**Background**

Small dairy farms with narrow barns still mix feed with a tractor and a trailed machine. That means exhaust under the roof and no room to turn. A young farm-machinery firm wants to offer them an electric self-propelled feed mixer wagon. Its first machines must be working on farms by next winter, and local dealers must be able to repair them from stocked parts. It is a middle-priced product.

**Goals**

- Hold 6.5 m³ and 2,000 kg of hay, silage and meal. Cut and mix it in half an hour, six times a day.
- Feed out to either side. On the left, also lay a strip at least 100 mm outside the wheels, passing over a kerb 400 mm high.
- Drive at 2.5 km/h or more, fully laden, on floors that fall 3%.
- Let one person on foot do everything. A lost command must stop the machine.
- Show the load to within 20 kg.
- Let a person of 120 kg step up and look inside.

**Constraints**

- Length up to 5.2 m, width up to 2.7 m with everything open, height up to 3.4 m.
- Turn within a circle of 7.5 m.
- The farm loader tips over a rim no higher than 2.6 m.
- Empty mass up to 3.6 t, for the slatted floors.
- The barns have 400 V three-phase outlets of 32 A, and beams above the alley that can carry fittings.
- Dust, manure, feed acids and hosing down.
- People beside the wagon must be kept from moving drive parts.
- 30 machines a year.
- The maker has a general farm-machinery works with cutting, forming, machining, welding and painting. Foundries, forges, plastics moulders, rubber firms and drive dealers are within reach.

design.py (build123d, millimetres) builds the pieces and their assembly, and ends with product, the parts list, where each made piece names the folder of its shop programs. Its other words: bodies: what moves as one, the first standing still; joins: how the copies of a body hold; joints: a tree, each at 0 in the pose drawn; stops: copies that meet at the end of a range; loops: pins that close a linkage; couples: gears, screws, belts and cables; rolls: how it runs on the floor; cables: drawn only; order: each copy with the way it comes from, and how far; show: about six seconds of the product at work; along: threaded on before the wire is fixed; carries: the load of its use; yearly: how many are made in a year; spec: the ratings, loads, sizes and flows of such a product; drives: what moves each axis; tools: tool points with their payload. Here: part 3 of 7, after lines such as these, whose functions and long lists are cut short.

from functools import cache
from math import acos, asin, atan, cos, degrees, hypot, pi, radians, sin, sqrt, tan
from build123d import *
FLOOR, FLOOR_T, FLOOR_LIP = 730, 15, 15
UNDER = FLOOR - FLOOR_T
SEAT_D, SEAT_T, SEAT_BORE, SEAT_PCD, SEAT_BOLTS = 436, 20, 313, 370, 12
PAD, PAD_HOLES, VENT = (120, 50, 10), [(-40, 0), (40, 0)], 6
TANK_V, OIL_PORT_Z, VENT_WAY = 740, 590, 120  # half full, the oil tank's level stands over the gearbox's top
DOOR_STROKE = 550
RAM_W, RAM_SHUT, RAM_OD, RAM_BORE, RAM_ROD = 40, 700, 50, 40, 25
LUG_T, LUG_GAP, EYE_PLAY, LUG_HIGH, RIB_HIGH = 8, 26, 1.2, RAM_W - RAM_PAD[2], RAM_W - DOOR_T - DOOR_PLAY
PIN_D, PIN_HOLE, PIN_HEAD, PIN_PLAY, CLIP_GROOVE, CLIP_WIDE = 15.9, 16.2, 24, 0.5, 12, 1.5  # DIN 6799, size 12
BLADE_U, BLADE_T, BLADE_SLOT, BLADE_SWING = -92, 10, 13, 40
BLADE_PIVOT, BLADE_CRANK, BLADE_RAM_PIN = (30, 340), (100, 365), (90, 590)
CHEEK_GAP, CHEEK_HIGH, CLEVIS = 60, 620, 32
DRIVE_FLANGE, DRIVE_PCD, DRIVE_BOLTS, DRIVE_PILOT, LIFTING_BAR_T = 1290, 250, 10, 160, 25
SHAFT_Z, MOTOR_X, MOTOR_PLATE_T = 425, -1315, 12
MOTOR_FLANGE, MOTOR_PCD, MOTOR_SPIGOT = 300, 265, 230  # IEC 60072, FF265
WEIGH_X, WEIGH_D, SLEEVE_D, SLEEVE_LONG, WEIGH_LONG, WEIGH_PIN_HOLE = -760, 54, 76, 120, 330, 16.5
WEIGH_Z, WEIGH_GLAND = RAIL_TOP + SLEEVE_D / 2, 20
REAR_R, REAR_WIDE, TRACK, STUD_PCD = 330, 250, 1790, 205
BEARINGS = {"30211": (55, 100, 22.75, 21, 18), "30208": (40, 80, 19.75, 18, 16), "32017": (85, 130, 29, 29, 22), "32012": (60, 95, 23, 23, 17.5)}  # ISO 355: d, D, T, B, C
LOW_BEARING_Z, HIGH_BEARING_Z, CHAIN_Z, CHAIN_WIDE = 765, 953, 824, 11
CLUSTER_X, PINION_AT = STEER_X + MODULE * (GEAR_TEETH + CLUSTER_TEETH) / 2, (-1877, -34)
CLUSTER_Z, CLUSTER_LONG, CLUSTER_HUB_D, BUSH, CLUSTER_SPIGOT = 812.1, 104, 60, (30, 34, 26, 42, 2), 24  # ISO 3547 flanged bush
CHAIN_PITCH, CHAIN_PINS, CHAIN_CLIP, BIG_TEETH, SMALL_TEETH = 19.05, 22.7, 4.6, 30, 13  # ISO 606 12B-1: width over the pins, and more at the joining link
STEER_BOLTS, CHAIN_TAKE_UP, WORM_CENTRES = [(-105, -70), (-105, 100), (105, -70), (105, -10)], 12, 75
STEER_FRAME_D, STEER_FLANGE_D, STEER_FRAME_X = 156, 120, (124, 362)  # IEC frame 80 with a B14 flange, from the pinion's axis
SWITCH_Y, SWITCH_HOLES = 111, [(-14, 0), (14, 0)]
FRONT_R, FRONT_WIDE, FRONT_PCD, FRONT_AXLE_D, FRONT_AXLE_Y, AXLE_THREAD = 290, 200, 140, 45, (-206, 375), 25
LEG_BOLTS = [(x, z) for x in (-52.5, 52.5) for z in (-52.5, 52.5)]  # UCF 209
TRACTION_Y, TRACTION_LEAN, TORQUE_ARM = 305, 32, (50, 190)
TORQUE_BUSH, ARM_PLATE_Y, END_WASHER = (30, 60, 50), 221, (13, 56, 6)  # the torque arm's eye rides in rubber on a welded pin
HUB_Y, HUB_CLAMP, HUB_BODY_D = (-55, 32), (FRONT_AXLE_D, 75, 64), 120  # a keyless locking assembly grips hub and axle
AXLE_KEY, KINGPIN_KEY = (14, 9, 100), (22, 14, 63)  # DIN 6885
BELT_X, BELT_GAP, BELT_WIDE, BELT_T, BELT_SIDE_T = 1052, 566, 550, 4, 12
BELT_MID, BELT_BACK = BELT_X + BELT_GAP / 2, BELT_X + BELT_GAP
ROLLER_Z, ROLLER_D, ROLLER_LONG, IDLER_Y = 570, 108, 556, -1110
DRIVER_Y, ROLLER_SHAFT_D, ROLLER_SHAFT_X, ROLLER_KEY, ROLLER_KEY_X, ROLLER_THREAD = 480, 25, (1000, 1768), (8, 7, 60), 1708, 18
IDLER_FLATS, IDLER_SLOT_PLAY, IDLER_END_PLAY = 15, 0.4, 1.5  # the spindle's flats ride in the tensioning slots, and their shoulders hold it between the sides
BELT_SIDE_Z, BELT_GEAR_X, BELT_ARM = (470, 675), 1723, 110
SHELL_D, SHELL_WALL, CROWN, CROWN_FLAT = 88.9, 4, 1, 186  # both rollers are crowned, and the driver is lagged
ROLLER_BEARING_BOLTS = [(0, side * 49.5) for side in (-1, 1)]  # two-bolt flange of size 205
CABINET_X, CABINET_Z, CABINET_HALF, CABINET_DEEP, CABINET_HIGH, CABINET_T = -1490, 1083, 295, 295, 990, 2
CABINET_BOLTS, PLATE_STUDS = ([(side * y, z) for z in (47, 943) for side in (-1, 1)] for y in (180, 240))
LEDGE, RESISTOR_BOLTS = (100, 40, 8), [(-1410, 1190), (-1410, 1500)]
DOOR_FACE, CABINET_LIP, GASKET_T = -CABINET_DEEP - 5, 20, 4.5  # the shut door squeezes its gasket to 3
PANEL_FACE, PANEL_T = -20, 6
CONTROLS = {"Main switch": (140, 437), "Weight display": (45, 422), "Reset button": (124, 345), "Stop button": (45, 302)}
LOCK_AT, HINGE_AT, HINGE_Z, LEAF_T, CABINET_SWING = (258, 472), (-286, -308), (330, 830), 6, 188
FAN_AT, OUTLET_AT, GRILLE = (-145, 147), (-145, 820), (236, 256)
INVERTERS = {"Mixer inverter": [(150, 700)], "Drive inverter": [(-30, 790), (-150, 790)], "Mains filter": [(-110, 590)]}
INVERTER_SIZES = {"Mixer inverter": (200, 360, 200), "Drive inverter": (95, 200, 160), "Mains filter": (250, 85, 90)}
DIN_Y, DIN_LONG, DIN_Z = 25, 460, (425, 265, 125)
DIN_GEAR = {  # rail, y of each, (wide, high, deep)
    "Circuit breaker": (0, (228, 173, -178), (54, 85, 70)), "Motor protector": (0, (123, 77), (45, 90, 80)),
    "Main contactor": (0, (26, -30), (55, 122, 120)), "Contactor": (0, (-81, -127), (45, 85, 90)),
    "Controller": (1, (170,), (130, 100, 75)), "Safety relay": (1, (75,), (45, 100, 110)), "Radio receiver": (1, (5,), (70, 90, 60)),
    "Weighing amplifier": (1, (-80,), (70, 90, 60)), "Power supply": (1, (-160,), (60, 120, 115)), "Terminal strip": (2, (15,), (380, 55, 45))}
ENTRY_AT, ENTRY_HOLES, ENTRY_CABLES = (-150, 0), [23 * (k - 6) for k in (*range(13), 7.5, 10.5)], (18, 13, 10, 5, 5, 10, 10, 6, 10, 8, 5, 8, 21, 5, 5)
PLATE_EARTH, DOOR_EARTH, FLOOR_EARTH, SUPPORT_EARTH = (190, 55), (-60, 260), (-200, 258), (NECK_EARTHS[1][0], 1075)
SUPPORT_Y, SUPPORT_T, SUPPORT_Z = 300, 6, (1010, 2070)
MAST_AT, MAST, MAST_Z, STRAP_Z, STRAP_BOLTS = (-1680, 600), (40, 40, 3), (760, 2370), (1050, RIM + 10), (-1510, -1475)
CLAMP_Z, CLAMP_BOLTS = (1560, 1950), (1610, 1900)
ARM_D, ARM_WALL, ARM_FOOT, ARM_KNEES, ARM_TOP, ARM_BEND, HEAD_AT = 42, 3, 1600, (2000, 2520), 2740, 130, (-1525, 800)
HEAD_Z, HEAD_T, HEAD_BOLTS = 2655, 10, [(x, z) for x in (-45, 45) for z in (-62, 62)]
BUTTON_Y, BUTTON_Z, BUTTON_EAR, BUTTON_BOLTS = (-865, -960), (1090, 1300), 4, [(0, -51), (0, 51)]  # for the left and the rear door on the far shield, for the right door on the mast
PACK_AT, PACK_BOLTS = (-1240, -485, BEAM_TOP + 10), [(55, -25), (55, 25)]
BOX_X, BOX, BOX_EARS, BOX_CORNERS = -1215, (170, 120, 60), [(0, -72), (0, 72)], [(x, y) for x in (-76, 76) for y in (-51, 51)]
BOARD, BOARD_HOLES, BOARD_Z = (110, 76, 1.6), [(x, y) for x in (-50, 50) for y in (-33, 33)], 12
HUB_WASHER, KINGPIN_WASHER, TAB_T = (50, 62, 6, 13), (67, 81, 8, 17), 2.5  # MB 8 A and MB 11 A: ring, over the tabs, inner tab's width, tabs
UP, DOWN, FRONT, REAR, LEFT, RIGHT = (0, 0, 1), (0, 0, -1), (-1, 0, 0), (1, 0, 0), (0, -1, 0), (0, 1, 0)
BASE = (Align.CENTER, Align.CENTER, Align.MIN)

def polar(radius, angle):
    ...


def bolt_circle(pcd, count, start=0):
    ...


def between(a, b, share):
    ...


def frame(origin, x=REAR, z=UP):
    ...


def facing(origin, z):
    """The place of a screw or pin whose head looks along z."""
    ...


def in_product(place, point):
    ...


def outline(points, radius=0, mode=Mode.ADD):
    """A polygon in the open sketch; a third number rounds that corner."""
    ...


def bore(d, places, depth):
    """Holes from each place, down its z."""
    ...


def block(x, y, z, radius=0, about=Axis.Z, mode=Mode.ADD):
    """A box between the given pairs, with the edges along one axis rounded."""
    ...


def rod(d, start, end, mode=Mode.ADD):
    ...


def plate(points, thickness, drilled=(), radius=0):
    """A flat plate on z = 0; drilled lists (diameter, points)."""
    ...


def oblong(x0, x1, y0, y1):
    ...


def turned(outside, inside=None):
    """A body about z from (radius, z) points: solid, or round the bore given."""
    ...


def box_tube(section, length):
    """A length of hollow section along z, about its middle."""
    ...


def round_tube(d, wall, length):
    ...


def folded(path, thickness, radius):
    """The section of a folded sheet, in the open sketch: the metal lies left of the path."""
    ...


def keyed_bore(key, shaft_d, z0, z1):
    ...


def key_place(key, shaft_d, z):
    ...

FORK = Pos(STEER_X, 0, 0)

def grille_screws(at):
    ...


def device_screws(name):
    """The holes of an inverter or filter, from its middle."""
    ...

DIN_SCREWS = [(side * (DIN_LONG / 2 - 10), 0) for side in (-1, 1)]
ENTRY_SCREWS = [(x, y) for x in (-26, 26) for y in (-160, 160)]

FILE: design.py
@cache
def make_cabinet_door():
    half, low, high, edge, corner = CABINET_HALF + 5, -5, CABINET_HIGH + 5, DOOR_FACE + 22, 6
    with BuildPart() as part:
        with BuildSketch(Plane.XY.offset(low + corner)):
            folded([(edge, half), (DOOR_FACE, half), (DOOR_FACE, -half), (edge, -half)], CABINET_T, 2)
        extrude(amount=high - low - 2 * corner)
        with BuildSketch(Plane.XZ):
            folded([(edge, high), (DOOR_FACE, high), (DOOR_FACE, low), (edge, low)], CABINET_T, 2)
        extrude(amount=half - corner, both=True)
        bore(22.5, [facing((DOOR_FACE, *at), FRONT) for at in (*CONTROLS.values(), LOCK_AT)], CABINET_T)  # IEC 60947-5-1, 22.5 mm
    return part.part


KNUCKLE = (16, 4, 40)


@cache
def make_hinge_knuckle():
    return round_tube(*KNUCKLE)


@cache
def make_hinge_leaf():
    foot = -CABINET_HALF - HINGE_AT[1]
    return plate([(-7, 7, 6.5), (-7, -12, 6.5), (26, 7, 10), (60, 7), (60, foot), (10, foot), (10, 7)], LEAF_T, [(8, [(0, 0)])])  # reamed


@cache
def make_mounting_plate():
    tapped = [(y + a, z + b) for name, places in INVERTERS.items() for y, z in places for a, b in device_screws(name)]
    tapped += [(DIN_Y + a, z) for z in DIN_Z for a, _ in DIN_SCREWS]
    return plate(oblong(-258, 258, 25, CABINET_HIGH - 25), PANEL_T, [(9, PLATE_STUDS), (5, tapped), (6, [PLATE_EARTH])], 5)  # M5, M6


PLATE_SPACER = (20, 4.5, -PANEL_FACE - PANEL_T - CABINET_T)


@cache
def make_plate_spacer():
    return round_tube(*PLATE_SPACER)


@cache
def make_summing_board():
    """Joins the three weigh bars in parallel for the amplifier."""
    return plate(oblong(-BOARD[0] / 2, BOARD[0] / 2, -BOARD[1] / 2, BOARD[1] / 2), BOARD[2], [(3.2, BOARD_HOLES)])


# ---------------------------------------------------------------- mast
STRAP_HOLES = [(x, MAST_AT[1]) for x in STRAP_BOLTS]
ARM_Y = MAST_AT[1] + MAST[1] / 2 + 4 + ARM_D / 2
ARM_PATH = [(MAST_AT[0], ARM_Y, ARM_FOOT), (MAST_AT[0], ARM_Y, ARM_KNEES[0]), (*HEAD_AT, ARM_KNEES[1]), (*HEAD_AT, ARM_TOP)]


@cache
def make_mast():
    with BuildPart() as part:
        add(box_tube(MAST, MAST_Z[1] - MAST_Z[0]))
        bore(10.5, [facing((MAST[0] / 2, 0, z - sum(MAST_Z) / 2), REAR) for z in CLAMP_BOLTS], MAST[0])
        bore(6.6, [facing((0, MAST[1] / 2, BUTTON_Z[1] + up - sum(MAST_Z) / 2), RIGHT) for _, up in BUTTON_BOLTS], MAST[1])
    return part.part


@cache
def make_mast_strap():
    x, y = MAST_AT
    return plate(oblong(x + MAST[0] / 2, STRAP_BOLTS[1] + 20, y - 20, y + 20), 10, [(11, STRAP_HOLES)])


@cache
def make_mast_lug():
    return plate(oblong(STRAP_BOLTS[0] - 22, -1418, MAST_AT[1] - 30, MAST_AT[1] + 30), 10, [(10, STRAP_HOLES)], 6)  # M10


@cache
def make_mast_shelf():
    x, y = STRAP_BOLTS[0] - 22, MAST_AT[1] + 30
    return plate([(CABINET_X, SUPPORT_Y), (-1300, SUPPORT_Y), (-1445, y, 10), (x, y, 10), (x, y - 80)], 10, [(10, STRAP_HOLES)])  # M10


@cache
def make_mast_clamp():
    half = MAST[0] / 2 + 0.2
    with BuildPart() as part:
        with BuildSketch(Plane.XY.offset(CLAMP_Z[0])):
            folded([(-half, -20), (-half, MAST[1] / 2), (half, MAST[1] / 2), (half, -20)], 4, 4)
        extrude(amount=CLAMP_Z[1] - CLAMP_Z[0])
        bore(10.5, [facing((half + 4, 0, z), REAR) for z in CLAMP_BOLTS], 2 * half + 8)
    return part.part


@cache
def make_mast_arm():
    with BuildPart() as part:
        with BuildLine() as path:
            FilletPolyline(*ARM_PATH, radius=ARM_BEND)
        with BuildSketch(Plane(ARM_PATH[0])):
            Circle(ARM_D / 2)
            Circle(ARM_D / 2 - ARM_WALL, mode=Mode.SUBTRACT)
        sweep(path=path.line)
    return part.part


@cache
def make_head_plate():
    return plate(oblong(-68, 68, -85, 85), HEAD_T, [(8, HEAD_BOLTS)], 8)  # M8


# ---------------------------------------------------------------- standard parts
HEXAGON = {6: (10, 4, 5.2), 8: (13, 5.3, 6.8), 10: (16, 6.4, 8.4), 12: (18, 7.5, 10.8), 14: (21, 8.8, 12.8), 16: (24, 10, 14.8), 18: (27, 11.5, 15.8)}  # across flats, head, nut
CAP_HEAD = {3: 5.5, 4: 7, 5: 8.5, 6: 10, 8: 13, 16: 24}


def hexagon(across, z0, z1, mode=Mode.ADD):
    extrude(Face(Wire.make_polygon([(*polar(across / sqrt(3), 60 * k), z0) for k in range(6)])), z1 - z0, dir=UP, mode=mode)


@cache
def hex_bolt(d, length):
    with BuildPart() as part:
        hexagon(HEXAGON[d][0], 0, HEXAGON[d][1])
        rod(d, (0, 0, -length), (0, 0, 0))
    return part.part


@cache
def hex_nut(d):
    with BuildPart() as part:
        hexagon(HEXAGON[d][0], 0, HEXAGON[d][2])
        rod(d, (0, 0, 0), (0, 0, HEXAGON[d][2]), Mode.SUBTRACT)
    return part.part


@cache
def nylon_nut(d):
    across, _, high = HEXAGON[d]
    with BuildPart() as part:
        add(hex_nut(d))
        add(turned([(0.47 * across, high), (0.4 * across, high + 0.3 * d)], [(d / 2, high), (d / 2, high + 0.3 * d)]))
    return part.part


def socket_screw(shank, head, key):
    with BuildPart() as part:
        add(turned([*shank, *head]))
        hexagon(key, head[-1][1] * 0.45, head[-1][1], Mode.SUBTRACT)
    return part.part


@cache
def cap_screw(d, length):
    return socket_screw([(d / 2, -length), (d / 2, 0)], [(CAP_HEAD[d] / 2, 0), (CAP_HEAD[d] / 2, d)], 0.8 * d)


@cache
def button_screw(d, length):
    return socket_screw([(d / 2, -length), (d / 2, 0)], [(0.875 * d, 0), (0.875 * d, 0.12 * d), (0.7 * d, 0.35 * d), (0.4 * d, 0.55 * d)], 0.62 * d)


@cache
def set_screw(d, length):
    with BuildPart() as part:
        add(turned([(d / 2 - 0.6, -length), (d / 2, 0.6 - length), (d / 2, 0)]))
        hexagon(d / 2, -0.4 * d, 0, Mode.SUBTRACT)
    return part.part


@cache
def tapping_screw():
    return socket_screw([(0.5, -13), (2.4, -9.2), (2.4, 0)], [(4.55, 0), (4.55, 2.3), (3.05, 4)], 3)


@cache
def ring(bore_d, outside_d, high):
    return round_tube(outside_d, (outside_d - bore_d) / 2, high)


@cache
def make_pin_clip():
    with BuildPart() as part:
        add(ring(CLIP_GROOVE, 23, 1.3))
        block((0, 12), (-5.2, 5.2), (0, 1.3), mode=Mode.SUBTRACT)
    return part.part


@cache
def slotted_nut(thread_d, outside_d, high):
    with BuildPart() as part:
        add(ring(thread_d, outside_d, high))
        with PolarLocations(outside_d / 2, 4):
            Box(5, 6, high, align=BASE, mode=Mode.SUBTRACT)
    return part.part


@cache
def tab_washer(nut, sizes):
    """The inner tab lies in the shaft's slot, toward +x; the outer tab across from it is bent up into a slot of the nut, from the shaft's end."""
    (d, nut_d, _), (ring_d, outside_d, tab, count) = nut, sizes
    with BuildPart() as part:
        add(ring(d + 0.2, ring_d, TAB_T))
        block((d / 2 - 2.5, d / 2 + 1), (-tab / 2, tab / 2), (0, TAB_T))
        for k in range(count):
            with Locations(Rot(0, 0, 180 + 360 * k / count)):
                add(plate(oblong(ring_d / 2 - 1, outside_d / 2 if k else nut_d / 2, -2.5, 2.5), TAB_T))
        block((-nut_d / 2, 2.4 - nut_d / 2), (-2.5, 2.5), (0, TAB_T + 4))
    return part.part


@cache
def parallel_key(key):
    with BuildPart() as part:
        with BuildSketch():
            SlotOverall(key[2], key[0])
        extrude(amount=key[1])
    return part.part


@cache
def make_kingpin_key():
    """Round at its lower end and square at the upper."""
    wide, high, long = KINGPIN_KEY
    with BuildPart() as part:
        add(parallel_key(KINGPIN_KEY))
        block((0, long / 2), (-wide / 2, wide / 2), (0, high))
    return part.part


@cache
def taper_bearing(number):
    """Cone with its rollers, on its back face at z = 0, and cup."""
    d, outside, wide, cone, cup = BEARINGS[number]

    def race(z):
        return outside / 2 - 2 - z * tan(radians(14))

    return (turned([(race(0), 0), (race(cone), cone)], [(d / 2 + 1.5, 0), (d / 2, 1.5), (d / 2, cone)]),
            turned([(outside / 2, wide - cup), (outside / 2, wide - 1), (outside / 2 - 1, wide)], [(race(wide - cup) + 0.03, wide - cup), (race(wide) + 0.03, wide)]))


@cache
def make_cluster_bush():
    """Wrapped oversize, so that it grips in a bore of its nominal size."""
    d, outside, long, flange, flange_t = BUSH
    return turned([(flange / 2, -flange_t), (flange / 2, 0), (outside / 2 + 0.025, 0), (outside / 2 + 0.025, long - flange_t - 1), (outside / 2 - 0.5, long - flange_t)], [(d / 2, -flange_t), (d / 2, long - flange_t)])


@cache
def make_hub_clamp():
    """Eight screws draw its slit cones together, which then press on the axle and in the hub; drawn tight and as one piece"""
    d, outside, long = HUB_CLAMP
    with BuildPart() as part:
        add(turned([(outside / 2 - 0.5, -long), (outside / 2 + 0.02, 0.5 - long), (outside / 2 + 0.02, 0)], [(d / 2 + 0.5, -long), (d / 2, 0.5 - long), (d / 2, 0)]))
        block((0, outside), (-1, 1), (-long, 0), mode=Mode.SUBTRACT)
        with PolarLocations((d + outside) / 4, 8, start_angle=22.5):
            add(cap_screw(8, 50))
    return part.part


@cache
def make_torque_bush():
    d, outside, long = TORQUE_BUSH
    half = [(d / 2 + 6, -long / 2), (d / 2 + 6, 3 - long / 2), (outside / 2, 3 - long / 2)]
    return turned(mirrored(half), mirrored([(d / 2 + 1.5, -long / 2), (d / 2, 1.5 - long / 2)]))


@cache
def make_grease_nipple():
    """DIN 71412 A."""
    with BuildPart() as part:
        add(turned([(3, -5.5), (3, 0), (2.2, 0), (2.2, 6), (3.25, 7.5), (3.25, 8.5), (2, 10)]))
        hexagon(7, 0, 3)
    return part.part


@cache
def make_kingpin_cap():
    return turned([(47.5, -10), (47.5, 0), (50, 0), (50, 1.5), (47, 2), (45, 12), (40, 14), (0, 14)], [(46, -10), (46, 1), (44, 11), (39, 12.5), (0, 12.5)])


def journal(d, z0, z1, collar_d, collar, play=0):
    r, big = d / 2 + play, collar_d / 2 + play
    return turned([(r, z0), (r, collar[0] - play), (big, collar[0] - play), (big, collar[1] + play), (r, collar[1] + play), (r, z1)])


def insert_ring(d, outside_d, span, collar_d, collar, screw_d, screw_z):
    with BuildPart() as part:
        add(journal(outside_d, *span, collar_d, collar))
        add(turned([(d / 2 + 1, span[0]), (d / 2 + 0.01, span[0] + 1), (d / 2 + 0.01, span[1])]), mode=Mode.SUBTRACT)
        rod(screw_d, (-outside_d, 0, screw_z), (0, 0, screw_z), Mode.SUBTRACT)
    return part.part


@cache
def make_axle_bearing():
    with BuildPart() as part:
        block((-68, 68), (-68, 68), (0, 16), 16)
        add(turned([(54, 16), (50, 34), (44, 38)]))
        add(journal(58, 0, 38, 75, (12, 32), 0.03), mode=Mode.SUBTRACT)
        bore(16, [(x, y, 16) for x, y in LEG_BOLTS], 16)
    return part.part


@cache
def make_axle_bearing_ring():
    return insert_ring(FRONT_AXLE_D, 58, (3, 52), 75, (12, 32), 8, 45)


@cache
def make_roller_bearing():
    with BuildPart() as part:
        with BuildSketch():
            outline([(0, 82, 15), (-40, 0, 34), (0, -82, 15), (40, 0, 34)])
        extrude(amount=13)
        add(turned([(32, 13), (29, 27)]))
        add(journal(34, 0, 27, 46, (9, 21), 0.03), mode=Mode.SUBTRACT)
        bore(11.5, [(*at, 13) for at in ROLLER_BEARING_BOLTS], 13)
    return part.part


@cache
def make_roller_bearing_ring():
    return insert_ring(ROLLER_SHAFT_D, 34, (2, 36), 46, (9, 21), 6, 31.5)

# ---------------------------------------------------------------- wheels; z is the axis
def tread_cuts(radius, count, grooves, wide, deep):
    """Grooves given by their ends as (round the tyre, across it), repeated all round."""
    cutters = []
    for a, b in grooves:
        (s, z), way = between(a, b, 0.5), Vector(0, b[0] - a[0], b[1] - a[1])
        cutter = Rot(0, 0, degrees(s / radius)) * frame((radius - deep, 0, z), way, REAR) * Solid.make_box(way.length + wide / 2, wide, 2 * deep, Plane((-way.length / 2 - wide / 4, -wide / 2, 0)))
        cutters += [Rot(0, 0, 360 * k / count) * cutter for k in range(count)]
    return cutters


def mirrored(half):
    return [*half, *((p[0], -p[1], *p[2:]) for p in half[::-1])]


@cache
def make_rear_tyre():
    """Drawn round, at the radius that it has under load"""
    wide = REAR_WIDE / 2
    ribs = [(REAR_R - drop, z) for middle in (66, 22) for drop, z in ((0, middle + 4), (9, middle + 3), (9, middle - 3), (0, middle - 4))]
    with BuildPart() as part:
        with BuildSketch(Plane.XZ):
            outline([(194, 78), *mirrored([(194, 97), (219, 97), (250, wide + 2, 50), (REAR_R - 4, wide - 6, 40), *ribs]), (194, -78), (255, -104, 30), (306, -96, 25), (306, 96, 25), (255, 104, 30)])
        revolve(axis=Axis.Z)
        add(tread_cuts(REAR_R, 32, [((0, 68), (16, 128)), ((32, -68), (16, -128)), ((18, 24), (38, 64)), ((14, -24), (-6, -64)), ((-8, -19), (8, 19))], 7, 8), mode=Mode.SUBTRACT)
    return part.part


@cache
def make_rear_wheel():
    bed = mirrored([(218, 106), (218, 97), (194, 97), (194, 55), (178, 40)])
    well = [(200, -109), (188, -100), (188, -58), (172, -43), (172, 20), (140, 5), (80.5, 5), (80.5, 13), (138, 13), (172, 30), (172, 43), (188, 58), (188, 100), (200, 109)]
    with BuildPart() as part:
        with BuildSketch(Plane.XZ):
            outline(bed + well)
        revolve(axis=Axis.Z)
        bore(19, [(x, y, 13) for x, y in bolt_circle(STUD_PCD, 6)], 8)
    return part.part


@cache
def make_rear_hub():
    with BuildPart() as part:
        add(turned([(60, -110), (64, -30), (85, -13), (125, -13), (125, 5), (80, 5), (80, 18), (56, 24), (51, 60)],
                   [(51, -110), (50, -109), (50, -72.25), (44, -72.25), (35, 10), (40, 10), (40, 60)]))
        for x, y in bolt_circle(STUD_PCD, 6):
            rod(18, (x, y, 5), (x, y, 36))
    return part.part


@cache
def make_hub_cap():
    return turned([(40, 48), (40, 60), (43, 60), (43, 62), (40, 63), (38, 82), (30, 90), (0, 92)], [(38, 48), (38, 62), (36, 81), (29, 88), (0, 90)])


@cache
def make_front_tyre():
    wide, count = FRONT_WIDE / 2, 18
    step = 2 * pi * FRONT_R / count
    grooves = [((0, -14), (step / 2, 14)), ((step / 2, 14), (step, -14)), ((0, -14), (-10, -wide - 5)), ((step / 2, 14), (step / 2 + 10, wide + 5))]
    with BuildPart() as part:
        with BuildSketch(Plane.XZ):
            outline(mirrored([(127, 75), (149, 75), (185, wide + 1, 50), (FRONT_R, wide - 4, 30)]))
        revolve(axis=Axis.Z)
        add(tread_cuts(FRONT_R, count, grooves, 11, 16), mode=Mode.SUBTRACT)
    return part.part


@cache
def make_front_wheel():
    with BuildPart() as part:
        with BuildSketch(Plane.XZ):
            outline([*mirrored([(148, 83), (148, 75), (127, 75)]), (128, -86), (120, -78), (120, -56), (104, -48), (45.2, -48), (45.2, -40), (104, -40), (120, -36), (120, 78), (128, 86)])
        revolve(axis=Axis.Z)
        bore(13, [(x, y, -40) for x, y in bolt_circle(FRONT_PCD, 6)], 8)
    return part.part


# ---------------------------------------------------------------- drives
def finned_motor(place, d, long, cowl, fins=20):
    """A three-phase motor along z of the place, on the open part: end shield, finned frame and fan cowl."""
    r = d / 2
    frame_section = [polar(r - 2 - 0.06 * d * root, 360 * (k + share) / fins) for k in range(fins) for share, root in ((0, 1), (0.08, 0), (0.24, 0), (0.32, 1))]
    add(place * turned([(r - 2, 0), (r - 2, 0.07 * d)]))
    add(place * plate(frame_section, long - cowl))
    add(place * turned([(r, long - cowl), (r, long - 0.09 * d), (r - 0.03 * d, long - 0.03 * d), (r - 0.09 * d, long), (0.36 * d, long), (0.36 * d, long - 3)]))


@cache
def make_mixer_motor():
    with BuildPart() as part:
        add(turned([(MOTOR_SPIGOT / 2, -4), (MOTOR_SPIGOT / 2, 0), (MOTOR_FLANGE / 2, 0), (MOTOR_FLANGE / 2, 18), (100, 18), (118, 70), (122, 190)]))
        finned_motor(Pos(0, 0, 190), 296, 460, 105, 28)
        block((115, 212), (-100, 100), (388, 558), 12, Axis.X)  # terminal box
        add(journal(40, -4, 150.1, 80, (30, 55), 0.04), mode=Mode.SUBTRACT)
        bore(12, [(x, y, 18) for x, y in bolt_circle(MOTOR_PCD, 4, 45)], 18)
    return part.part


MOTOR_KEY = (12, 8, 60)


@cache
def make_mixer_shaft():
    with BuildPart() as part:
        add(journal(40, -90, 150, 80, (30, 55)))
        add(key_place(MOTOR_KEY, 40, -55) * parallel_key(MOTOR_KEY))
    return part.part


SPLINE_FROM, SPLINE_TO = -330 - MOTOR_X, -245 - MOTOR_X
SHEAR_BOLT, SHEAR_R, SHEAR_FLANGE_T = (6, 35), 45, 25  # bears the motor's start, and breaks before the gearbox


def spline(play, mode):
    """The 1 3/8 inch shaft with six splines, ISO 500."""
    rod(29.2 + play, (0, 0, SPLINE_FROM - play), (0, 0, SPLINE_TO), mode)
    with Locations((0, 0, SPLINE_FROM - play)):
        with PolarLocations(0, 3, angular_range=180):
            Box(34 + play, 8.6 + play, SPLINE_TO - SPLINE_FROM + play, align=BASE, mode=mode)


@cache
def make_jointed_shaft():
    """Its two crosses and its slide leave the tub free on the weigh bars; drawn as one piece"""
    crosses, flange = (140, SPLINE_FROM - 75), SPLINE_FROM - SHEAR_FLANGE_T
    with BuildPart() as part:
        add(turned([(36, 20), (36, 105), (16, 115), (16, 165), (34, 175), (34, 215), (28, 215), (28, 560), (23, 560), (23, crosses[1] - 75), (34, crosses[1] - 75), (34, crosses[1] - 35),
                    (16, crosses[1] - 25), (16, crosses[1] + 25), (36, crosses[1] + 35), (36, flange), (60, flange), (60, SPLINE_FROM), (34, SPLINE_FROM), (34, SPLINE_TO)]))
        for z in crosses:
            rod(28, (-46, 0, z), (46, 0, z))
            rod(28, (0, -46, z), (0, 46, z))
            for side in (-1, 1):
                block(sorted((side * 29, side * 44)), (-20, 20), (z - 55, z + 19), 15, Axis.X)
                block((-20, 20), sorted((side * 29, side * 44)), (z - 19, z + 55), 15, Axis.Y)
        add(Pos(SHEAR_R, 0, flange) * Rot(180, 0, 0) * hex_bolt(*SHEAR_BOLT))
        add(Pos(SHEAR_R, 0, SPLINE_FROM) * nylon_nut(SHEAR_BOLT[0]))
        keyed_bore(MOTOR_KEY, 40, 20, 91)
        spline(0.06, Mode.SUBTRACT)
    return part.part


DRIVE_LINE = frame((MOTOR_X, 0, SHAFT_Z), LEFT, REAR)
OUTPUT_JOURNAL, INPUT_JOURNAL = (110, 390, DRIVE_FLANGE - 35, 190, (1080, 1130)), (40, SPLINE_TO, -56 - MOTOR_X, 72, (-200 - MOTOR_X, -175 - MOTOR_X))


@cache
def make_gearbox_case():
    seat = UNDER - SEAT_T
    with BuildPart() as part:
        add(turned([(95, 330), (130, 360), (130, 520), (146, 560), (146, seat - 22), (210, seat - 22), (210, seat), (156, seat), (156, FLOOR), (150, FLOOR + 5),
                    (150, 1000), (120, 1040), (120, DRIVE_FLANGE - 37)]))
        rod(115, (-235, 0, SHAFT_Z), (0, 0, SHAFT_Z))
        for d, way in ((22, 90), (16, VENT_WAY)):
            rod(d, (*polar(120, way), OIL_PORT_Z), (*polar(165, way), OIL_PORT_Z))  # ports for the oil and for the vent
        rod(12, (0, 0, OIL_PORT_Z), (0, 165, OIL_PORT_Z), Mode.SUBTRACT)
        riser = [(*polar(r, VENT_WAY), z) for r, z in ((165, OIL_PORT_Z), (107, OIL_PORT_Z), (107, DRIVE_FLANGE - 52), (0, DRIVE_FLANGE - 52))]
        for a, b in zip(riser, riser[1:]):
            way = (Vector(b) - Vector(a)).normalized()
            rod(7 if way.Z else 8, Vector(a) - way * 4, Vector(b) + way * 4, Mode.SUBTRACT)  # lets the air out from under the output's seals
        add(journal(*OUTPUT_JOURNAL, 0.05), mode=Mode.SUBTRACT)
        add(DRIVE_LINE * journal(*INPUT_JOURNAL, 0.04), mode=Mode.SUBTRACT)
        bore(17.5, [(x, y, seat) for x, y in bolt_circle(SEAT_PCD, SEAT_BOLTS, 15)], 22)
    return part.part


@cache
def make_gearbox_input():
    with BuildPart() as part:
        add(journal(*INPUT_JOURNAL))
        spline(0, Mode.ADD)
    return part.part


@cache
def make_gearbox_output():
    with BuildPart() as part:
        add(journal(*OUTPUT_JOURNAL))
        add(turned([(150, DRIVE_FLANGE - 35), (150, DRIVE_FLANGE), (DRIVE_PILOT / 2, DRIVE_FLANGE), (DRIVE_PILOT / 2, DRIVE_FLANGE + 10), (DRIVE_PILOT / 2 - 2, DRIVE_FLANGE + 12)]))
        bore(16, [(x, y, DRIVE_FLANGE) for x, y in bolt_circle(DRIVE_PCD, DRIVE_BOLTS)], 28)
    return part.part


def hollow_shaft(sizes, key, shaft_d, shaft_end, bolt_d):
    with BuildPart() as part:
        add(journal(*sizes))
        keyed_bore(key, shaft_d, sizes[1], shaft_end)
        rod(bolt_d + 1, (0, 0, shaft_end), (0, 0, sizes[2]), Mode.SUBTRACT)
    return part.part


TRACTION_JOURNAL = (68, TRACTION_Y - 78, TRACTION_Y + 84, 110, (TRACTION_Y - 25, TRACTION_Y + 25))
TRACTION = FORK * Pos(0, TRACTION_Y, FRONT_R) * Rot(0, -TRACTION_LEAN, 0)
TRACTION_GLAND = (-115, -90, 340)


@cache
def make_traction_motor():
    arm = in_product(Rot(0, TRACTION_LEAN, 0), (TORQUE_ARM[0], 0, TORQUE_ARM[1]))
    with BuildPart() as part:
        block((-95, 95), (-72, 72), (-100, 150), 60, Axis.Y)
        for y in (-78, 62):
            block((-102, 102), (y, y + 16), (-106, 120), 40, Axis.Y)  # ribs
        add(turned([(70, 120), (78, 150), (100, 150), (100, 176), (84, 176), (84, 190)]))
        finned_motor(Pos(0, 0, 190), 176, 270, 30)
        block((-92, 92), (-92, 92), (425, 550), 45)  # brake and fan cowl
        with BuildSketch(Plane.XY.offset(550)):
            RectangleRounded(184, 184, 45)
        with BuildSketch(Plane.XY.offset(578)):
            RectangleRounded(140, 140, 35)
        loft()
        block((-150, -70), (-66, 66), (275, 410), 14, Axis.X)  # terminal box
        rod(24, TRACTION_GLAND, Vector(TRACTION_GLAND) + Vector(0, 30, 0))
        with BuildSketch(Plane.XZ.offset(TRACTION_Y - ARM_PLATE_Y)):
            outline([(-70, 20), (20, -70), (arm.X + 28, arm.Z - 28), (arm.X - 28, arm.Z + 28)])  # torque arm
        extrude(amount=6, both=True)
        eye = [(arm.X, ARM_PLATE_Y - TRACTION_Y + side * (TORQUE_BUSH[2] / 2 - 3), arm.Z) for side in (-1, 1)]
        rod(TORQUE_BUSH[1] + 24, *eye)
        rod(TORQUE_BUSH[1], *eye, Mode.SUBTRACT)
        add(frame((0, -TRACTION_Y, 0), REAR, RIGHT) * journal(TRACTION_JOURNAL[0], 0, *TRACTION_JOURNAL[2:], 0.04), mode=Mode.SUBTRACT)
    return part.part


@cache
def make_traction_shaft():
    return hollow_shaft(TRACTION_JOURNAL, AXLE_KEY, FRONT_AXLE_D, FRONT_AXLE_Y[1], 12)


PINION_JOURNAL, PINION_KEY, WORM_Z, WORM_CASE_R, STEER_TERMINALS = (28, -105, 58, 60, (-78, -52)), (8, 7, 50), -65, 86, (145, 245)


@cache
def make_steering_motor():
    r, (start, end) = WORM_CASE_R, STEER_FRAME_X
    with BuildPart() as part:
        with BuildSketch():
            outline([(-122, -r), (122, -r), (122, 6), (80, 6), (80, 116), (-122, 116), (-122, 84), (-r, 60), (-r, -30), (-122, -54)], 8)
        extrude(amount=-10)
        add(turned([(48, -120), (r, -100), (r, -10)]))
        rod(90, (-80, WORM_CENTRES, WORM_Z), (start, WORM_CENTRES, WORM_Z))
        rod(STEER_FLANGE_D, (start - 22, WORM_CENTRES, WORM_Z), (start, WORM_CENTRES, WORM_Z))
        finned_motor(frame((start, WORM_CENTRES, WORM_Z), UP, REAR), STEER_FRAME_D, end - start, 70, 18)
        block(STEER_TERMINALS, (-52, 15), (WORM_Z - 48, WORM_Z + 48), 8, Axis.Y)  # terminal box
        add(journal(*PINION_JOURNAL, 0.04), mode=Mode.SUBTRACT)
        with BuildSketch():
            with Locations(*STEER_BOLTS):
                SlotCenterToCenter(CHAIN_TAKE_UP, 9)
        extrude(amount=-10, mode=Mode.SUBTRACT)
    return part.part


@cache
def make_steering_shaft():
    with BuildPart() as part:
        add(journal(*PINION_JOURNAL))
        add(key_place(PINION_KEY, 28, 30) * parallel_key(PINION_KEY))
    return part.part


def pitch_radius(teeth):
    return CHAIN_PITCH / 2 / sin(pi / teeth)


def plate_wheel(teeth, bore_d):
    r = pitch_radius(teeth)
    with BuildPart() as part:
        with BuildSketch():
            Circle(r + 5)
            Circle(bore_d / 2, mode=Mode.SUBTRACT)
            with PolarLocations(r, teeth):
                Circle(6.1, mode=Mode.SUBTRACT)
                Polygon((-2.5, -5.5), (7, -10), (7, 10), (-2.5, 5.5), align=None, mode=Mode.SUBTRACT)
        extrude(amount=CHAIN_WIDE)
    return part.part


@cache
def make_chain_wheel():
    return plate_wheel(BIG_TEETH, CLUSTER_HUB_D + 0.1)


PINION_HUB, PINION_SCREW_Z = (-22, 34), 22


@cache
def make_pinion_sprocket():
    with BuildPart() as part:
        add(plate_wheel(SMALL_TEETH, 28))
        rod(56, (0, 0, PINION_HUB[0]), (0, 0, PINION_HUB[1]))
        keyed_bore(PINION_KEY, 28, *PINION_HUB)
        add(turned([(15, PINION_HUB[0]), (13, PINION_HUB[0] + 2)]), mode=Mode.SUBTRACT)
        rod(8, (-30, 0, PINION_SCREW_Z), (0, 0, PINION_SCREW_Z), Mode.SUBTRACT)
    return part.part


CHAIN_RUN = Vector(PINION_AT) - Vector(CLUSTER_X, 0)


def chain_line(grown):
    big, small, span = pitch_radius(BIG_TEETH) + 5 + grown, pitch_radius(SMALL_TEETH) + 5 + grown, CHAIN_RUN.length
    way = degrees(acos((big - small) / span))
    a, b = Vector(polar(big, way)), Vector(polar(small, way)) + Vector(span, 0)
    with BuildSketch() as line:
        with BuildLine():
            ThreePointArc(a, (-big, 0), (a.X, -a.Y))
            Line((a.X, -a.Y), (b.X, -b.Y))
            ThreePointArc((b.X, -b.Y), (span + small, 0), b)
            Line(b, a)
        make_face()
    return line.sketch


@cache
def make_steering_chain():
    top = (CHAIN_WIDE + CHAIN_PINS) / 2
    with BuildPart() as part:
        extrude(Pos(0, 0, top - CHAIN_PINS) * chain_line(3), CHAIN_PINS)
        extrude(Pos(0, 0, top - CHAIN_PINS) * chain_line(-13), CHAIN_PINS, mode=Mode.SUBTRACT)
        extrude(Pos(0, 0, -0.3) * chain_line(0.02), CHAIN_WIDE + 0.6, mode=Mode.SUBTRACT)
        with BuildSketch(Plane.XY.offset(top)):
            with Locations((-pitch_radius(BIG_TEETH) + 0.5, 0)):
                SlotCenterToCenter(CHAIN_PITCH, 12, rotation=90)
        extrude(amount=CHAIN_CLIP)
    return part.part


@cache
def make_limit_switch():
    with BuildPart() as part:
        block((-20, 20), (-12, 12), (0, 12), 2)
        bore(4.5, [(x, y, 12) for x, y in SWITCH_HOLES], 12)
        bore(7.5, [(x, y, 12) for x, y in SWITCH_HOLES], 4.5)
    return part.part


BELT_JOURNAL = (42, BELT_GEAR_X - 50, BELT_GEAR_X + 55, 70, (BELT_GEAR_X - 15, BELT_GEAR_X + 15))


@cache
def make_belt_motor():
    with BuildPart() as part:
        block((-50, 50), (-72, 72), (-102, 72), 22, Axis.X)
        rod(100, (0, -60, -63), (0, -90, -63))
        finned_motor(frame((0, -90, -63), UP, LEFT), 140, 240, 70, 16)
        block((-40, 40), (-215, -125), (-5, 45), 8)  # terminal box
        block((-58, -50), (-45, BELT_ARM + 20), (-30, 30), 18, Axis.X)
        rod(26, (BELT_BACK + BELT_SIDE_T - BELT_GEAR_X, BELT_ARM, 0), (-50, BELT_ARM, 0))
        rod(11, (-100, BELT_ARM, 0), (0, BELT_ARM, 0), Mode.SUBTRACT)
        add(frame((-BELT_GEAR_X, 0, 0), UP, REAR) * journal(BELT_JOURNAL[0], BELT_BACK, *BELT_JOURNAL[2:], 0.04), mode=Mode.SUBTRACT)
    return part.part


@cache
def make_belt_motor_shaft():
    return hollow_shaft(BELT_JOURNAL, ROLLER_KEY, ROLLER_SHAFT_D, ROLLER_SHAFT_X[1], 8)


@cache
def make_belt():
    with BuildPart() as part:
        with BuildSketch():
            SlotCenterToCenter(DRIVER_Y - IDLER_Y, ROLLER_D + 2 * BELT_T)
            SlotCenterToCenter(DRIVER_Y - IDLER_Y, ROLLER_D, mode=Mode.SUBTRACT)
        extrude(amount=BELT_WIDE / 2, both=True)
    return part.part


CROWNED = mirrored([(ROLLER_D / 2 - CROWN, -ROLLER_LONG / 2), (ROLLER_D / 2, -CROWN_FLAT / 2)])


@cache
def make_roller_lagging():
    return turned(CROWNED, mirrored([(SHELL_D / 2 + 0.02, -ROLLER_LONG / 2)]))


@cache
def make_idler_roller():
    end = ROLLER_LONG / 2
    return turned(CROWNED, mirrored([(10.03, -end), (10.03, 25 - end), (ROLLER_D / 2 - 4, 25 - end)]))


@cache
def make_idler_axle():
    end, shoulder, inner = BELT_GAP / 2 + 42, BELT_GAP / 2 - IDLER_END_PLAY, ROLLER_LONG / 2 - 25.05
    with BuildPart() as part:
        add(turned(mirrored([(10, -end), (10, -inner), (14, -inner), (14, 6 - inner), (10, 6 - inner)])))
        for across in ((-12, -IDLER_FLATS / 2), (IDLER_FLATS / 2, 12)):
            for along in ((-end, -shoulder), (shoulder, end)):
                block(across, (-12, 12), along, mode=Mode.SUBTRACT)
    return part.part


# ---------------------------------------------------------------- hydraulics; a cylinder lies along z, with its pins along x
PISTON, BLADE_STROKE = (46, 80), 55


def ram_barrel(shut, stroke, eye_wide, port_side):
    with BuildPart() as part:
        rod(32, (-eye_wide / 2, 0, 0), (eye_wide / 2, 0, 0))
        block((-11, 11), (-14, 14), (0, 30))
        add(turned([(18, 27), (RAM_OD / 2, 33), (RAM_OD / 2, shut - 55), (21, shut - 50)]))
        with Locations(Pos(0, 0, 32) * Rot(0, 0, port_side)):
            add(plate(oblong(15, 45, -25, 25), 36, radius=4))  # ports, G 3/8
        rod(10, (*polar(29, port_side + 40), 60), (*polar(29, port_side + 40), shut - 65))  # pipe to the rod end
        rod(RAM_BORE, (0, 0, PISTON[0]), (0, 0, PISTON[1] + stroke), Mode.SUBTRACT)
        rod(RAM_ROD + 0.06, (0, 0, PISTON[1]), (0, 0, shut), Mode.SUBTRACT)
        rod(16, (-40, 0, 0), (40, 0, 0), Mode.SUBTRACT)
    return part.part


def ram_rod(shut, fork):
    with BuildPart() as part:
        add(turned([(RAM_BORE / 2 - 0.03, PISTON[0]), (RAM_BORE / 2 - 0.03, PISTON[1]), (RAM_ROD / 2, PISTON[1]), (RAM_ROD / 2, shut - 38)]))
        wide = CLEVIS if fork else RAM_ROD + 1
        block((-wide / 2, wide / 2), (-16, 16), (shut - 46, shut + 16), 15, Axis.X)
        if fork:
            block((-BLADE_T / 2 - 0.3, BLADE_T / 2 + 0.3), (-20, 20), (shut - 34, shut + 20), mode=Mode.SUBTRACT)
        else:
            rod(30, ((EYE_PLAY - CHEEK_GAP) / 2, 0, shut), ((CHEEK_GAP - EYE_PLAY) / 2, 0, shut))  # cross tube
        rod(16, (-40, 0, shut), (40, 0, shut), Mode.SUBTRACT)
    return part.part


BLADE_RAM_SHUT = (Vector(BLADE_CRANK) - Vector(BLADE_RAM_PIN)).length


@cache
def make_door_cylinder():
    return ram_barrel(RAM_SHUT, DOOR_STROKE, LUG_GAP - EYE_PLAY, 0)


@cache
def make_door_rod():
    return ram_rod(RAM_SHUT, False)


@cache
def make_knife_cylinder():
    return ram_barrel(BLADE_RAM_SHUT, BLADE_STROKE, CHEEK_GAP - EYE_PLAY, 90)


@cache
def make_knife_rod():
    return ram_rod(BLADE_RAM_SHUT, True)


VALVE_Y = [38 * (k - 2) for k in range(5)]
RELIEFS = [(1, -15), (1, 25), (3, -15), (4, -15)]  # valve and x: both lines of the left door, and the shutting lines of the rear and the right door
TANK_FACE, TANK_SCREWS = frame((7, -45, 76), REAR, LEFT), [(x, y) for x in (-55, 55) for y in (-60, 60)]


@cache
def make_power_pack():
    with BuildPart() as part:
        block((-60, 75), (-45, 45), (0, 150), 4, Axis.Y)
        for y in VALVE_Y:
            block((-35, 45), (y - 19, y + 19), (150, 200), 3)
            rod(32, (-85, y, 180), (-35, y, 180))  # solenoids
        for k, x in RELIEFS:
            rod(22, (x, VALVE_Y[k], 200), (x, VALVE_Y[k], 224))
        bore(10, [facing((x, y, 0), DOWN) for x, y in PACK_BOLTS], 20)
        bore(6, [TANK_FACE * Pos(*at, 0) for at in TANK_SCREWS], 14)
        finned_motor(frame((0, 45, 76), UP, RIGHT), 146, 260, 70, 16)
        block((-112, -60), (100, 190), (36, 116), 8, Axis.X)  # terminal box
    return part.part


@cache
def make_pump_tank():
    with BuildPart() as part:
        add(plate(oblong(-65, 65, -70, 70), 8, [(6.6, TANK_SCREWS)], 8))
        add(turned([(64, 8), (64, 170), (55, 190), (32, 198)]))
        rod(36, (0, 40, 125), (0, 90, 125))  # filler
    return part.part


@cache
def make_holding_valve():
    with BuildPart() as part:
        block((-55, 55), (-25, 25), (0, 42), 3)
        rod(30, (0, 20, 21), (0, 70, 21))
        bore(9, [(x, y, 42) for x, y in PAD_HOLES], 42)
    return part.part


TANK_VENT = (-85, -62, 48)


@cache
def make_oil_tank():
    with BuildPart() as part:
        block((-60, 60), (-60, 22), (0, 4), 6)
        block((-65, 65), (-250, -45), (0, 95), 24, Axis.Y)
        rod(42, (0, -50, 60), (0, -18, 60))  # breather cap
        rod(18, (0, -275, 45), (0, -245, 45))
        rod(12, TANK_VENT, Vector(TANK_VENT) + Vector(25, 0, 0))  # takes the gearbox's vent hose, over the oil
        bore(9, [(x, y, 4) for x, y in PAD_HOLES], 4)
    return part.part


# ---------------------------------------------------------------- electrics; a device stands on z = 0 and faces +z
@cache
def make_weigh_bar():
    r, gauge = WEIGH_D / 2, (SLEEVE_LONG + 12, WEIGH_LONG - SLEEVE_LONG - 12)
    with BuildPart() as part:
        add(turned([(r - 2, 0), (r, 2), (r, gauge[0]), (r - 3, gauge[0] + 4), (r - 3, gauge[1] - 4), (r, gauge[1]), (r, WEIGH_LONG - 2), (r - 2, WEIGH_LONG)]))
        add(turned([(6, -WEIGH_GLAND), (8, 2 - WEIGH_GLAND), (8, 0)]))  # the cable leaves the frame's end along the axis, and so passes both sleeves
        bore(WEIGH_PIN_HOLE, [facing((r, 0, z), REAR) for z in (SLEEVE_LONG / 2, WEIGH_LONG - SLEEVE_LONG / 2)], WEIGH_D)
    return part.part


BOX_GLANDS, BOX_SPLIT = [(BOX[0] / 2, 22 * (k - 1.5), 30) for k in range(4)], 45


@cache
def make_junction_box():
    x, y = BOX[0] / 2, BOX[1] / 2
    with BuildPart() as part:
        block((-x, x), (-y, y), (0, BOX_SPLIT), 8)
        block((-12, 12), (-y - 22, y + 22), (0, 4), 6)
        block((3 - x, x - 3), (3 - y, y - 3), (3, BOX_SPLIT), 5, mode=Mode.SUBTRACT)
        for at in BOX_CORNERS:
            rod(14, (*at, 3), (*at, BOX_SPLIT))
        for at in BOARD_HOLES:
            rod(7, (*at, 3), (*at, BOARD_Z))
        for gx, gy, gz in BOX_GLANDS:
            rod(17, (gx, gy, gz), (gx + 18, gy, gz))
        bore(7, [facing((gx + 18, gy, gz), REAR) for gx, gy, gz in BOX_GLANDS], 21)
        bore(4, [(*at, BOX_SPLIT) for at in BOX_CORNERS], 14)
        bore(3, [(*at, BOARD_Z) for at in BOARD_HOLES], 8)
        bore(6.6, [(*at, 4) for at in BOX_EARS], 4)
    return part.part


@cache
def make_junction_lid():
    x, y = BOX[0] / 2, BOX[1] / 2
    with BuildPart() as part:
        block((-x, x), (-y, y), (BOX_SPLIT, BOX[2]), 8)
        block((17 - x, x - 17), (3 - y, y - 3), (BOX_SPLIT, BOX[2] - 3), 5, mode=Mode.SUBTRACT)
        bore(4.5, [(*at, BOX[2]) for at in BOX_CORNERS], BOX[2])
    return part.part


@cache
def inverter(name):
    wide, high, deep = INVERTER_SIZES[name]
    (x, y), _ = device_screws(name)
    with BuildPart() as part:
        block((-wide / 2, wide / 2), (-high / 2, high / 2), (0, deep), 6, Axis.Y)
        block((min(x, -15) - 8, max(-x, 15) + 8), (min(y, -15) - 8, max(-y, 15) + 8), (0, 2))
        if high > wide:
            block((-30, 30), (high / 2 - 90, high / 2 - 15), (deep, deep + 6), 4)  # keypad
            with Locations((0, 0, 10)):
                with GridLocations(14, 1, int(wide / 14) - 1, 1):
                    Box(7, high, 40, align=BASE, mode=Mode.SUBTRACT)  # heat sink
        bore(5.5, [(*at, 2) for at in device_screws(name)], 2)
    return part.part


@cache
def make_din_rail():
    """Top-hat rail 35 x 7.5, EN 60715."""
    with BuildPart() as part:
        with BuildSketch(Plane.YZ):
            outline([(-17.5, 7.5), (-12.5, 7.5), (-12.5, 1), (12.5, 1), (12.5, 7.5), (17.5, 7.5), (17.5, 6.5), (13.5, 6.5), (13.5, 0), (-13.5, 0), (-13.5, 6.5), (-17.5, 6.5)])
        extrude(amount=DIN_LONG / 2, both=True)
        bore(5.5, [(*at, 1) for at in DIN_SCREWS], 1)
    return part.part


@cache
def din_device(name):
    """Clips over the flanges of the rail."""
    wide, high, deep = DIN_GEAR[name][2]
    half = [(high / 2, 7.5), (high / 2, 0.7 * deep), (0.3 * high, 0.7 * deep), (0.3 * high, deep)]
    hook = [(17.55, 7.5), (17.55, 6.45), (16.9, 6.45), (17.9, 4), (19.5, 4), (19.5, 7.5)]
    with BuildPart() as part:
        with BuildSketch(Plane.YZ):
            outline([*hook, *half, *((-y, z) for y, z in (hook + half)[::-1])])
        extrude(amount=wide / 2, both=True)
    return part.part


def control_stem():
    """The M22 x 1.5 neck and contact block of a control in the door."""
    rod(22, (0, 0, -14), (0, 0, 0))
    block((-7.5, 7.5), (-7.5, 7.5), (-50, -14))


@cache
def make_main_switch():
    with BuildPart() as part:
        block((-36, 36), (-36, 36), (0, 8), 6)
        rod(22, (0, 0, -14), (0, 0, 0))
        block((-7.5, 7.5), (-6.8, 6.8), (-18.5, -14))
        block((-7.5, 7.5), (-7.5, 7.5), (-26, -18.5))
    return part.part


@cache
def make_switch_block():
    """The three poles of the main switch; its two hooks snap over the handle's stem."""
    hook = [(7.55, -24), (7.55, -18.45), (6.9, -18.45), (7.9, -15), (9, -15), (9, -24)]
    with BuildPart() as part:
        block((-24, 24), (-32, 32), (-71, -24), 3)
        block((-7.55, 7.55), (-7.55, 7.55), (-26.05, -24), mode=Mode.SUBTRACT)
        with BuildSketch(Plane.YZ):
            for side in (-1, 1):
                outline([(side * y, z) for y, z in hook])
        extrude(amount=6, both=True)
    return part.part


@cache
def make_main_switch_knob():
    with BuildPart() as part:
        add(turned([(29, 8), (27, 22)]))
        block((-7, 7), (-38, 30), (22, 40), 5)
    return part.part


@cache
def make_weight_display():
    with BuildPart() as part:
        block((-36, 36), (-38, 38), (0, 14), 4)
        block((-29, 29), (-8, 30), (13, 14), mode=Mode.SUBTRACT)
        control_stem()
    return part.part


@cache
def make_reset_button():
    with BuildPart() as part:
        add(turned([(15, 0), (15, 9), (11, 10), (11, 12)]))
        control_stem()
    return part.part


@cache
def make_stop_button():
    with BuildPart() as part:
        add(turned([(30, 0), (30, 2), (14, 2), (14, 22), (20, 24), (20, 34), (12, 40)]))
        control_stem()
    return part.part


def grille(deep):
    x, y = GRILLE[0] / 2, GRILLE[1] / 2
    with BuildPart() as part:
        block((-x, x), (-y, y), (0, 20), 8)
        block((-90, 90), (-98, 98), (-deep, 0), 6)
        with BuildSketch(Plane.YZ):
            for k in range(6):
                low = 34 * (k - 3)
                outline([(low, 21), (low + 22, 21), (low + 34, 2), (low + 24, 2)])
        extrude(amount=x - 22, both=True, mode=Mode.SUBTRACT)
        block((-82, 82), (-90, 90), (-deep, 4), 6, mode=Mode.SUBTRACT)
        bore(5.2, [(*at, 20) for at in grille_screws((0, 0))], 20)
        bore(12, [(*at, 20) for at in grille_screws((0, 0))], 14)
    return part.part


@cache
def make_filter_fan():
    return grille(85)


@cache
def make_outlet_filter():
    return grille(22)


@cache
def make_cable_entry():
    return plate(oblong(-35, 35, -170, 170), 6, [*((d + 0.3, [(0, -y)]) for d, y in zip(ENTRY_CABLES, ENTRY_HOLES)), (5.2, ENTRY_SCREWS)], 8)


@cache
def make_door_gasket():
    """Meets the lips of the sides, and the edges of the roof and the floor."""
    outer, inner = CABINET_HALF - 3, CABINET_HALF - CABINET_LIP + 2
    with BuildPart() as part:
        block((-outer, outer), (-1, CABINET_HIGH + 1), (0, GASKET_T))
        block((-inner, inner), (8, CABINET_HIGH - 8), (0, GASKET_T), mode=Mode.SUBTRACT)
    return part.part


LOCK_JOURNAL, CAM_Z, CAM_T, CAM_GRIP = (12, -16, 5, 16, (-8, -4)), -19, 3, DOOR_FACE + CABINET_DEEP - CABINET_T


@cache
def make_door_lock():
    with BuildPart() as part:
        add(turned([(11, -14), (11, 0), (14, 0), (14, 3), (12, 5)]))
        add(journal(*LOCK_JOURNAL, 0.05), mode=Mode.SUBTRACT)
        add(plate([(-1.5, -1.5), (8.3, -1.5), (8.3, 3.5), (3.5, 8.3), (-1.5, 8.3)], 3), mode=Mode.SUBTRACT)  # a quarter turn for the spindle's tab
    return part.part


@cache
def make_lock_spindle():
    with BuildPart() as part:
        add(journal(*LOCK_JOURNAL))
        block((0, 8), (-1.5, 1.5), (0.3, 2.7))
        block((-4, 4), (-4, 4), (CAM_Z + 0.2, CAM_Z + CAM_T))
        block((-3.5, 3.5), (-3.5, 3.5), (0, 5), mode=Mode.SUBTRACT)  # key socket
        rod(6, (0, 0, CAM_Z), (0, 0, -7), Mode.SUBTRACT)
    return part.part


@cache
def make_lock_cam():
    hub, tongue = CAM_Z + CAM_T, CAM_GRIP - CAM_T
    with BuildPart() as part:
        with BuildSketch(Plane.XZ):
            outline([(9, hub), (-16, hub), (-19, CAM_GRIP), (-30, CAM_GRIP), (-30, tongue), (-21, tongue), (-18, CAM_Z), (9, CAM_Z)])
        extrude(amount=8, both=True)
        block((-4.03, 4.03), (-4.03, 4.03), (CAM_Z, hub), mode=Mode.SUBTRACT)
        with BuildSketch(Plane.YZ):
            for side in (-1, 1):
                outline([(side * 3, CAM_GRIP), (side * 8, CAM_GRIP - 2), (side * 8, CAM_GRIP)])  # ramps that draw the door shut
        extrude(amount=-30, mode=Mode.SUBTRACT)
    return part.part


@cache
def make_hinge_pin():
    return turned([(3, -50), (3.9, -48), (3.9, -15), (4, -14), (4, 0), (5.5, 0), (5.5, 3)])


@cache
def weld_stud(d, length):
    return turned([(d / 2 + 1, 0), (d / 2 + 1, 1), (d / 2, 1), (d / 2, length)])


@cache
def grommet(hole_d, thickness):
    r = hole_d / 2
    return turned([(r + 1.5, -thickness - 2), (r + 1.5, -thickness), (r, -thickness), (r, 0), (r + 4, 0), (r + 3, 2)], [(r - 4, -thickness - 2), (r - 4, 2)])


CLIP_LOOP = (22, 8.5)


@cache
def make_cable_clip():
    with BuildPart() as part:
        add(plate(oblong(-9, 9, -10, CLIP_LOOP[0]), 2, [(8.4, [(0, 0)])]))
        rod(17, (-9, *CLIP_LOOP), (9, *CLIP_LOOP))
        rod(13.2, (-9, *CLIP_LOOP), (9, *CLIP_LOOP), Mode.SUBTRACT)
    return part.part


@cache
def round_plug(d, wall):
    return turned([(d / 2 - wall - 1, -14), (d / 2 - wall + 0.02, -12), (d / 2 - wall + 0.02, 0), (d / 2, 0), (d / 2 - 1, 4)])


@cache
def square_plug(section):
    half, wall = section[0] / 2, section[2]
    with BuildPart() as part:
        block((-half, half), (-half, half), (0, 4), 2 * wall)
        block((wall - half, half - wall), (wall - half, half - wall), (-14, 0), wall)
    return part.part


LUG_BARREL = (28, 4.6)  # where the wire leaves


@cache
def make_earth_lug():
    with BuildPart() as part:
        add(plate(oblong(-22, 7, -6, 6), 1.5, [(6.4, [(0, 0)])], 5))
        rod(9, (-LUG_BARREL[0], 0, LUG_BARREL[1]), (-12, 0, LUG_BARREL[1]))
    return part.part


@cache
def make_antenna():
    with BuildPart() as part:
        block((-55, 55), (-20, 20), (0, 4), 8)
        block((-22, 22), (-40, 35), (4, 44), 8)
        rod(9, (0, 35, 30), (0, 100, 30))
        bore(9, [(x, y, 4) for x, y in PAD_HOLES], 4)
    return part.part


@cache
def make_handset():
    """Stands on z = 0 with its keys toward -y."""
    with BuildPart() as part:
        block((-25, 25), (-15, 17), (0, 190), 8)
        with Locations(Pos(0, 0, 190)):
            add(turned([(8, 0), (8, 8), (14, 10), (14, 17), (9, 20)]))  # stop button
        with BuildSketch(Plane.XZ.offset(15)):
            with Locations((0, 105)):
                with GridLocations(19, 19, 2, 8):
                    Circle(6.5)
        extrude(amount=1.5)
    return part.part


@cache
def make_door_button():
    """Its collar keeps it from being pressed by leaning on it."""
    with BuildPart() as part:
        block((-12, 12), (-62, 62), (0, BUTTON_EAR), 5)
        block((-35, 35), (-40, 40), (0, 55), 6)
        add(turned([(20, 55), (20, 67), (16, 67), (16, 58), (13, 58), (13, 65)]))
        for x in (-20, 20):
            rod(16, (x, -38, 30), (x, -58, 30))  # glands; one that isn't used is plugged
        bore(6.6, [(*at, BUTTON_EAR) for at in BUTTON_BOLTS], BUTTON_EAR)
    return part.part


@cache
def make_brake_resistor():
    half = (RESISTOR_BOLTS[1][1] - RESISTOR_BOLTS[0][1]) / 2
    with BuildPart() as part:
        block((-25, 25), (-half - 12, half + 12), (0, 3), 4)
        block((-30, 30), (18 - half, half - 18), (0, 30), 3, Axis.Y)
        with Locations((0, 0, 27)):
            with GridLocations(8, 1, 6, 1):
                Box(4, 2 * half, 3, align=BASE, mode=Mode.SUBTRACT)  # fins
        bore(6.6, [(0, side * half, 3) for side in (-1, 1)], 3)
    return part.part


SWIVEL_BALL, SWIVEL_NECK, SWIVEL_TILT, GLAND_LONG = 30, 16, 40, 50

SWIVEL, GLAND = frame((0, 130, 46), REAR, RIGHT) * Rot(0, -6, 0), facing((0, 5, 36), LEFT)
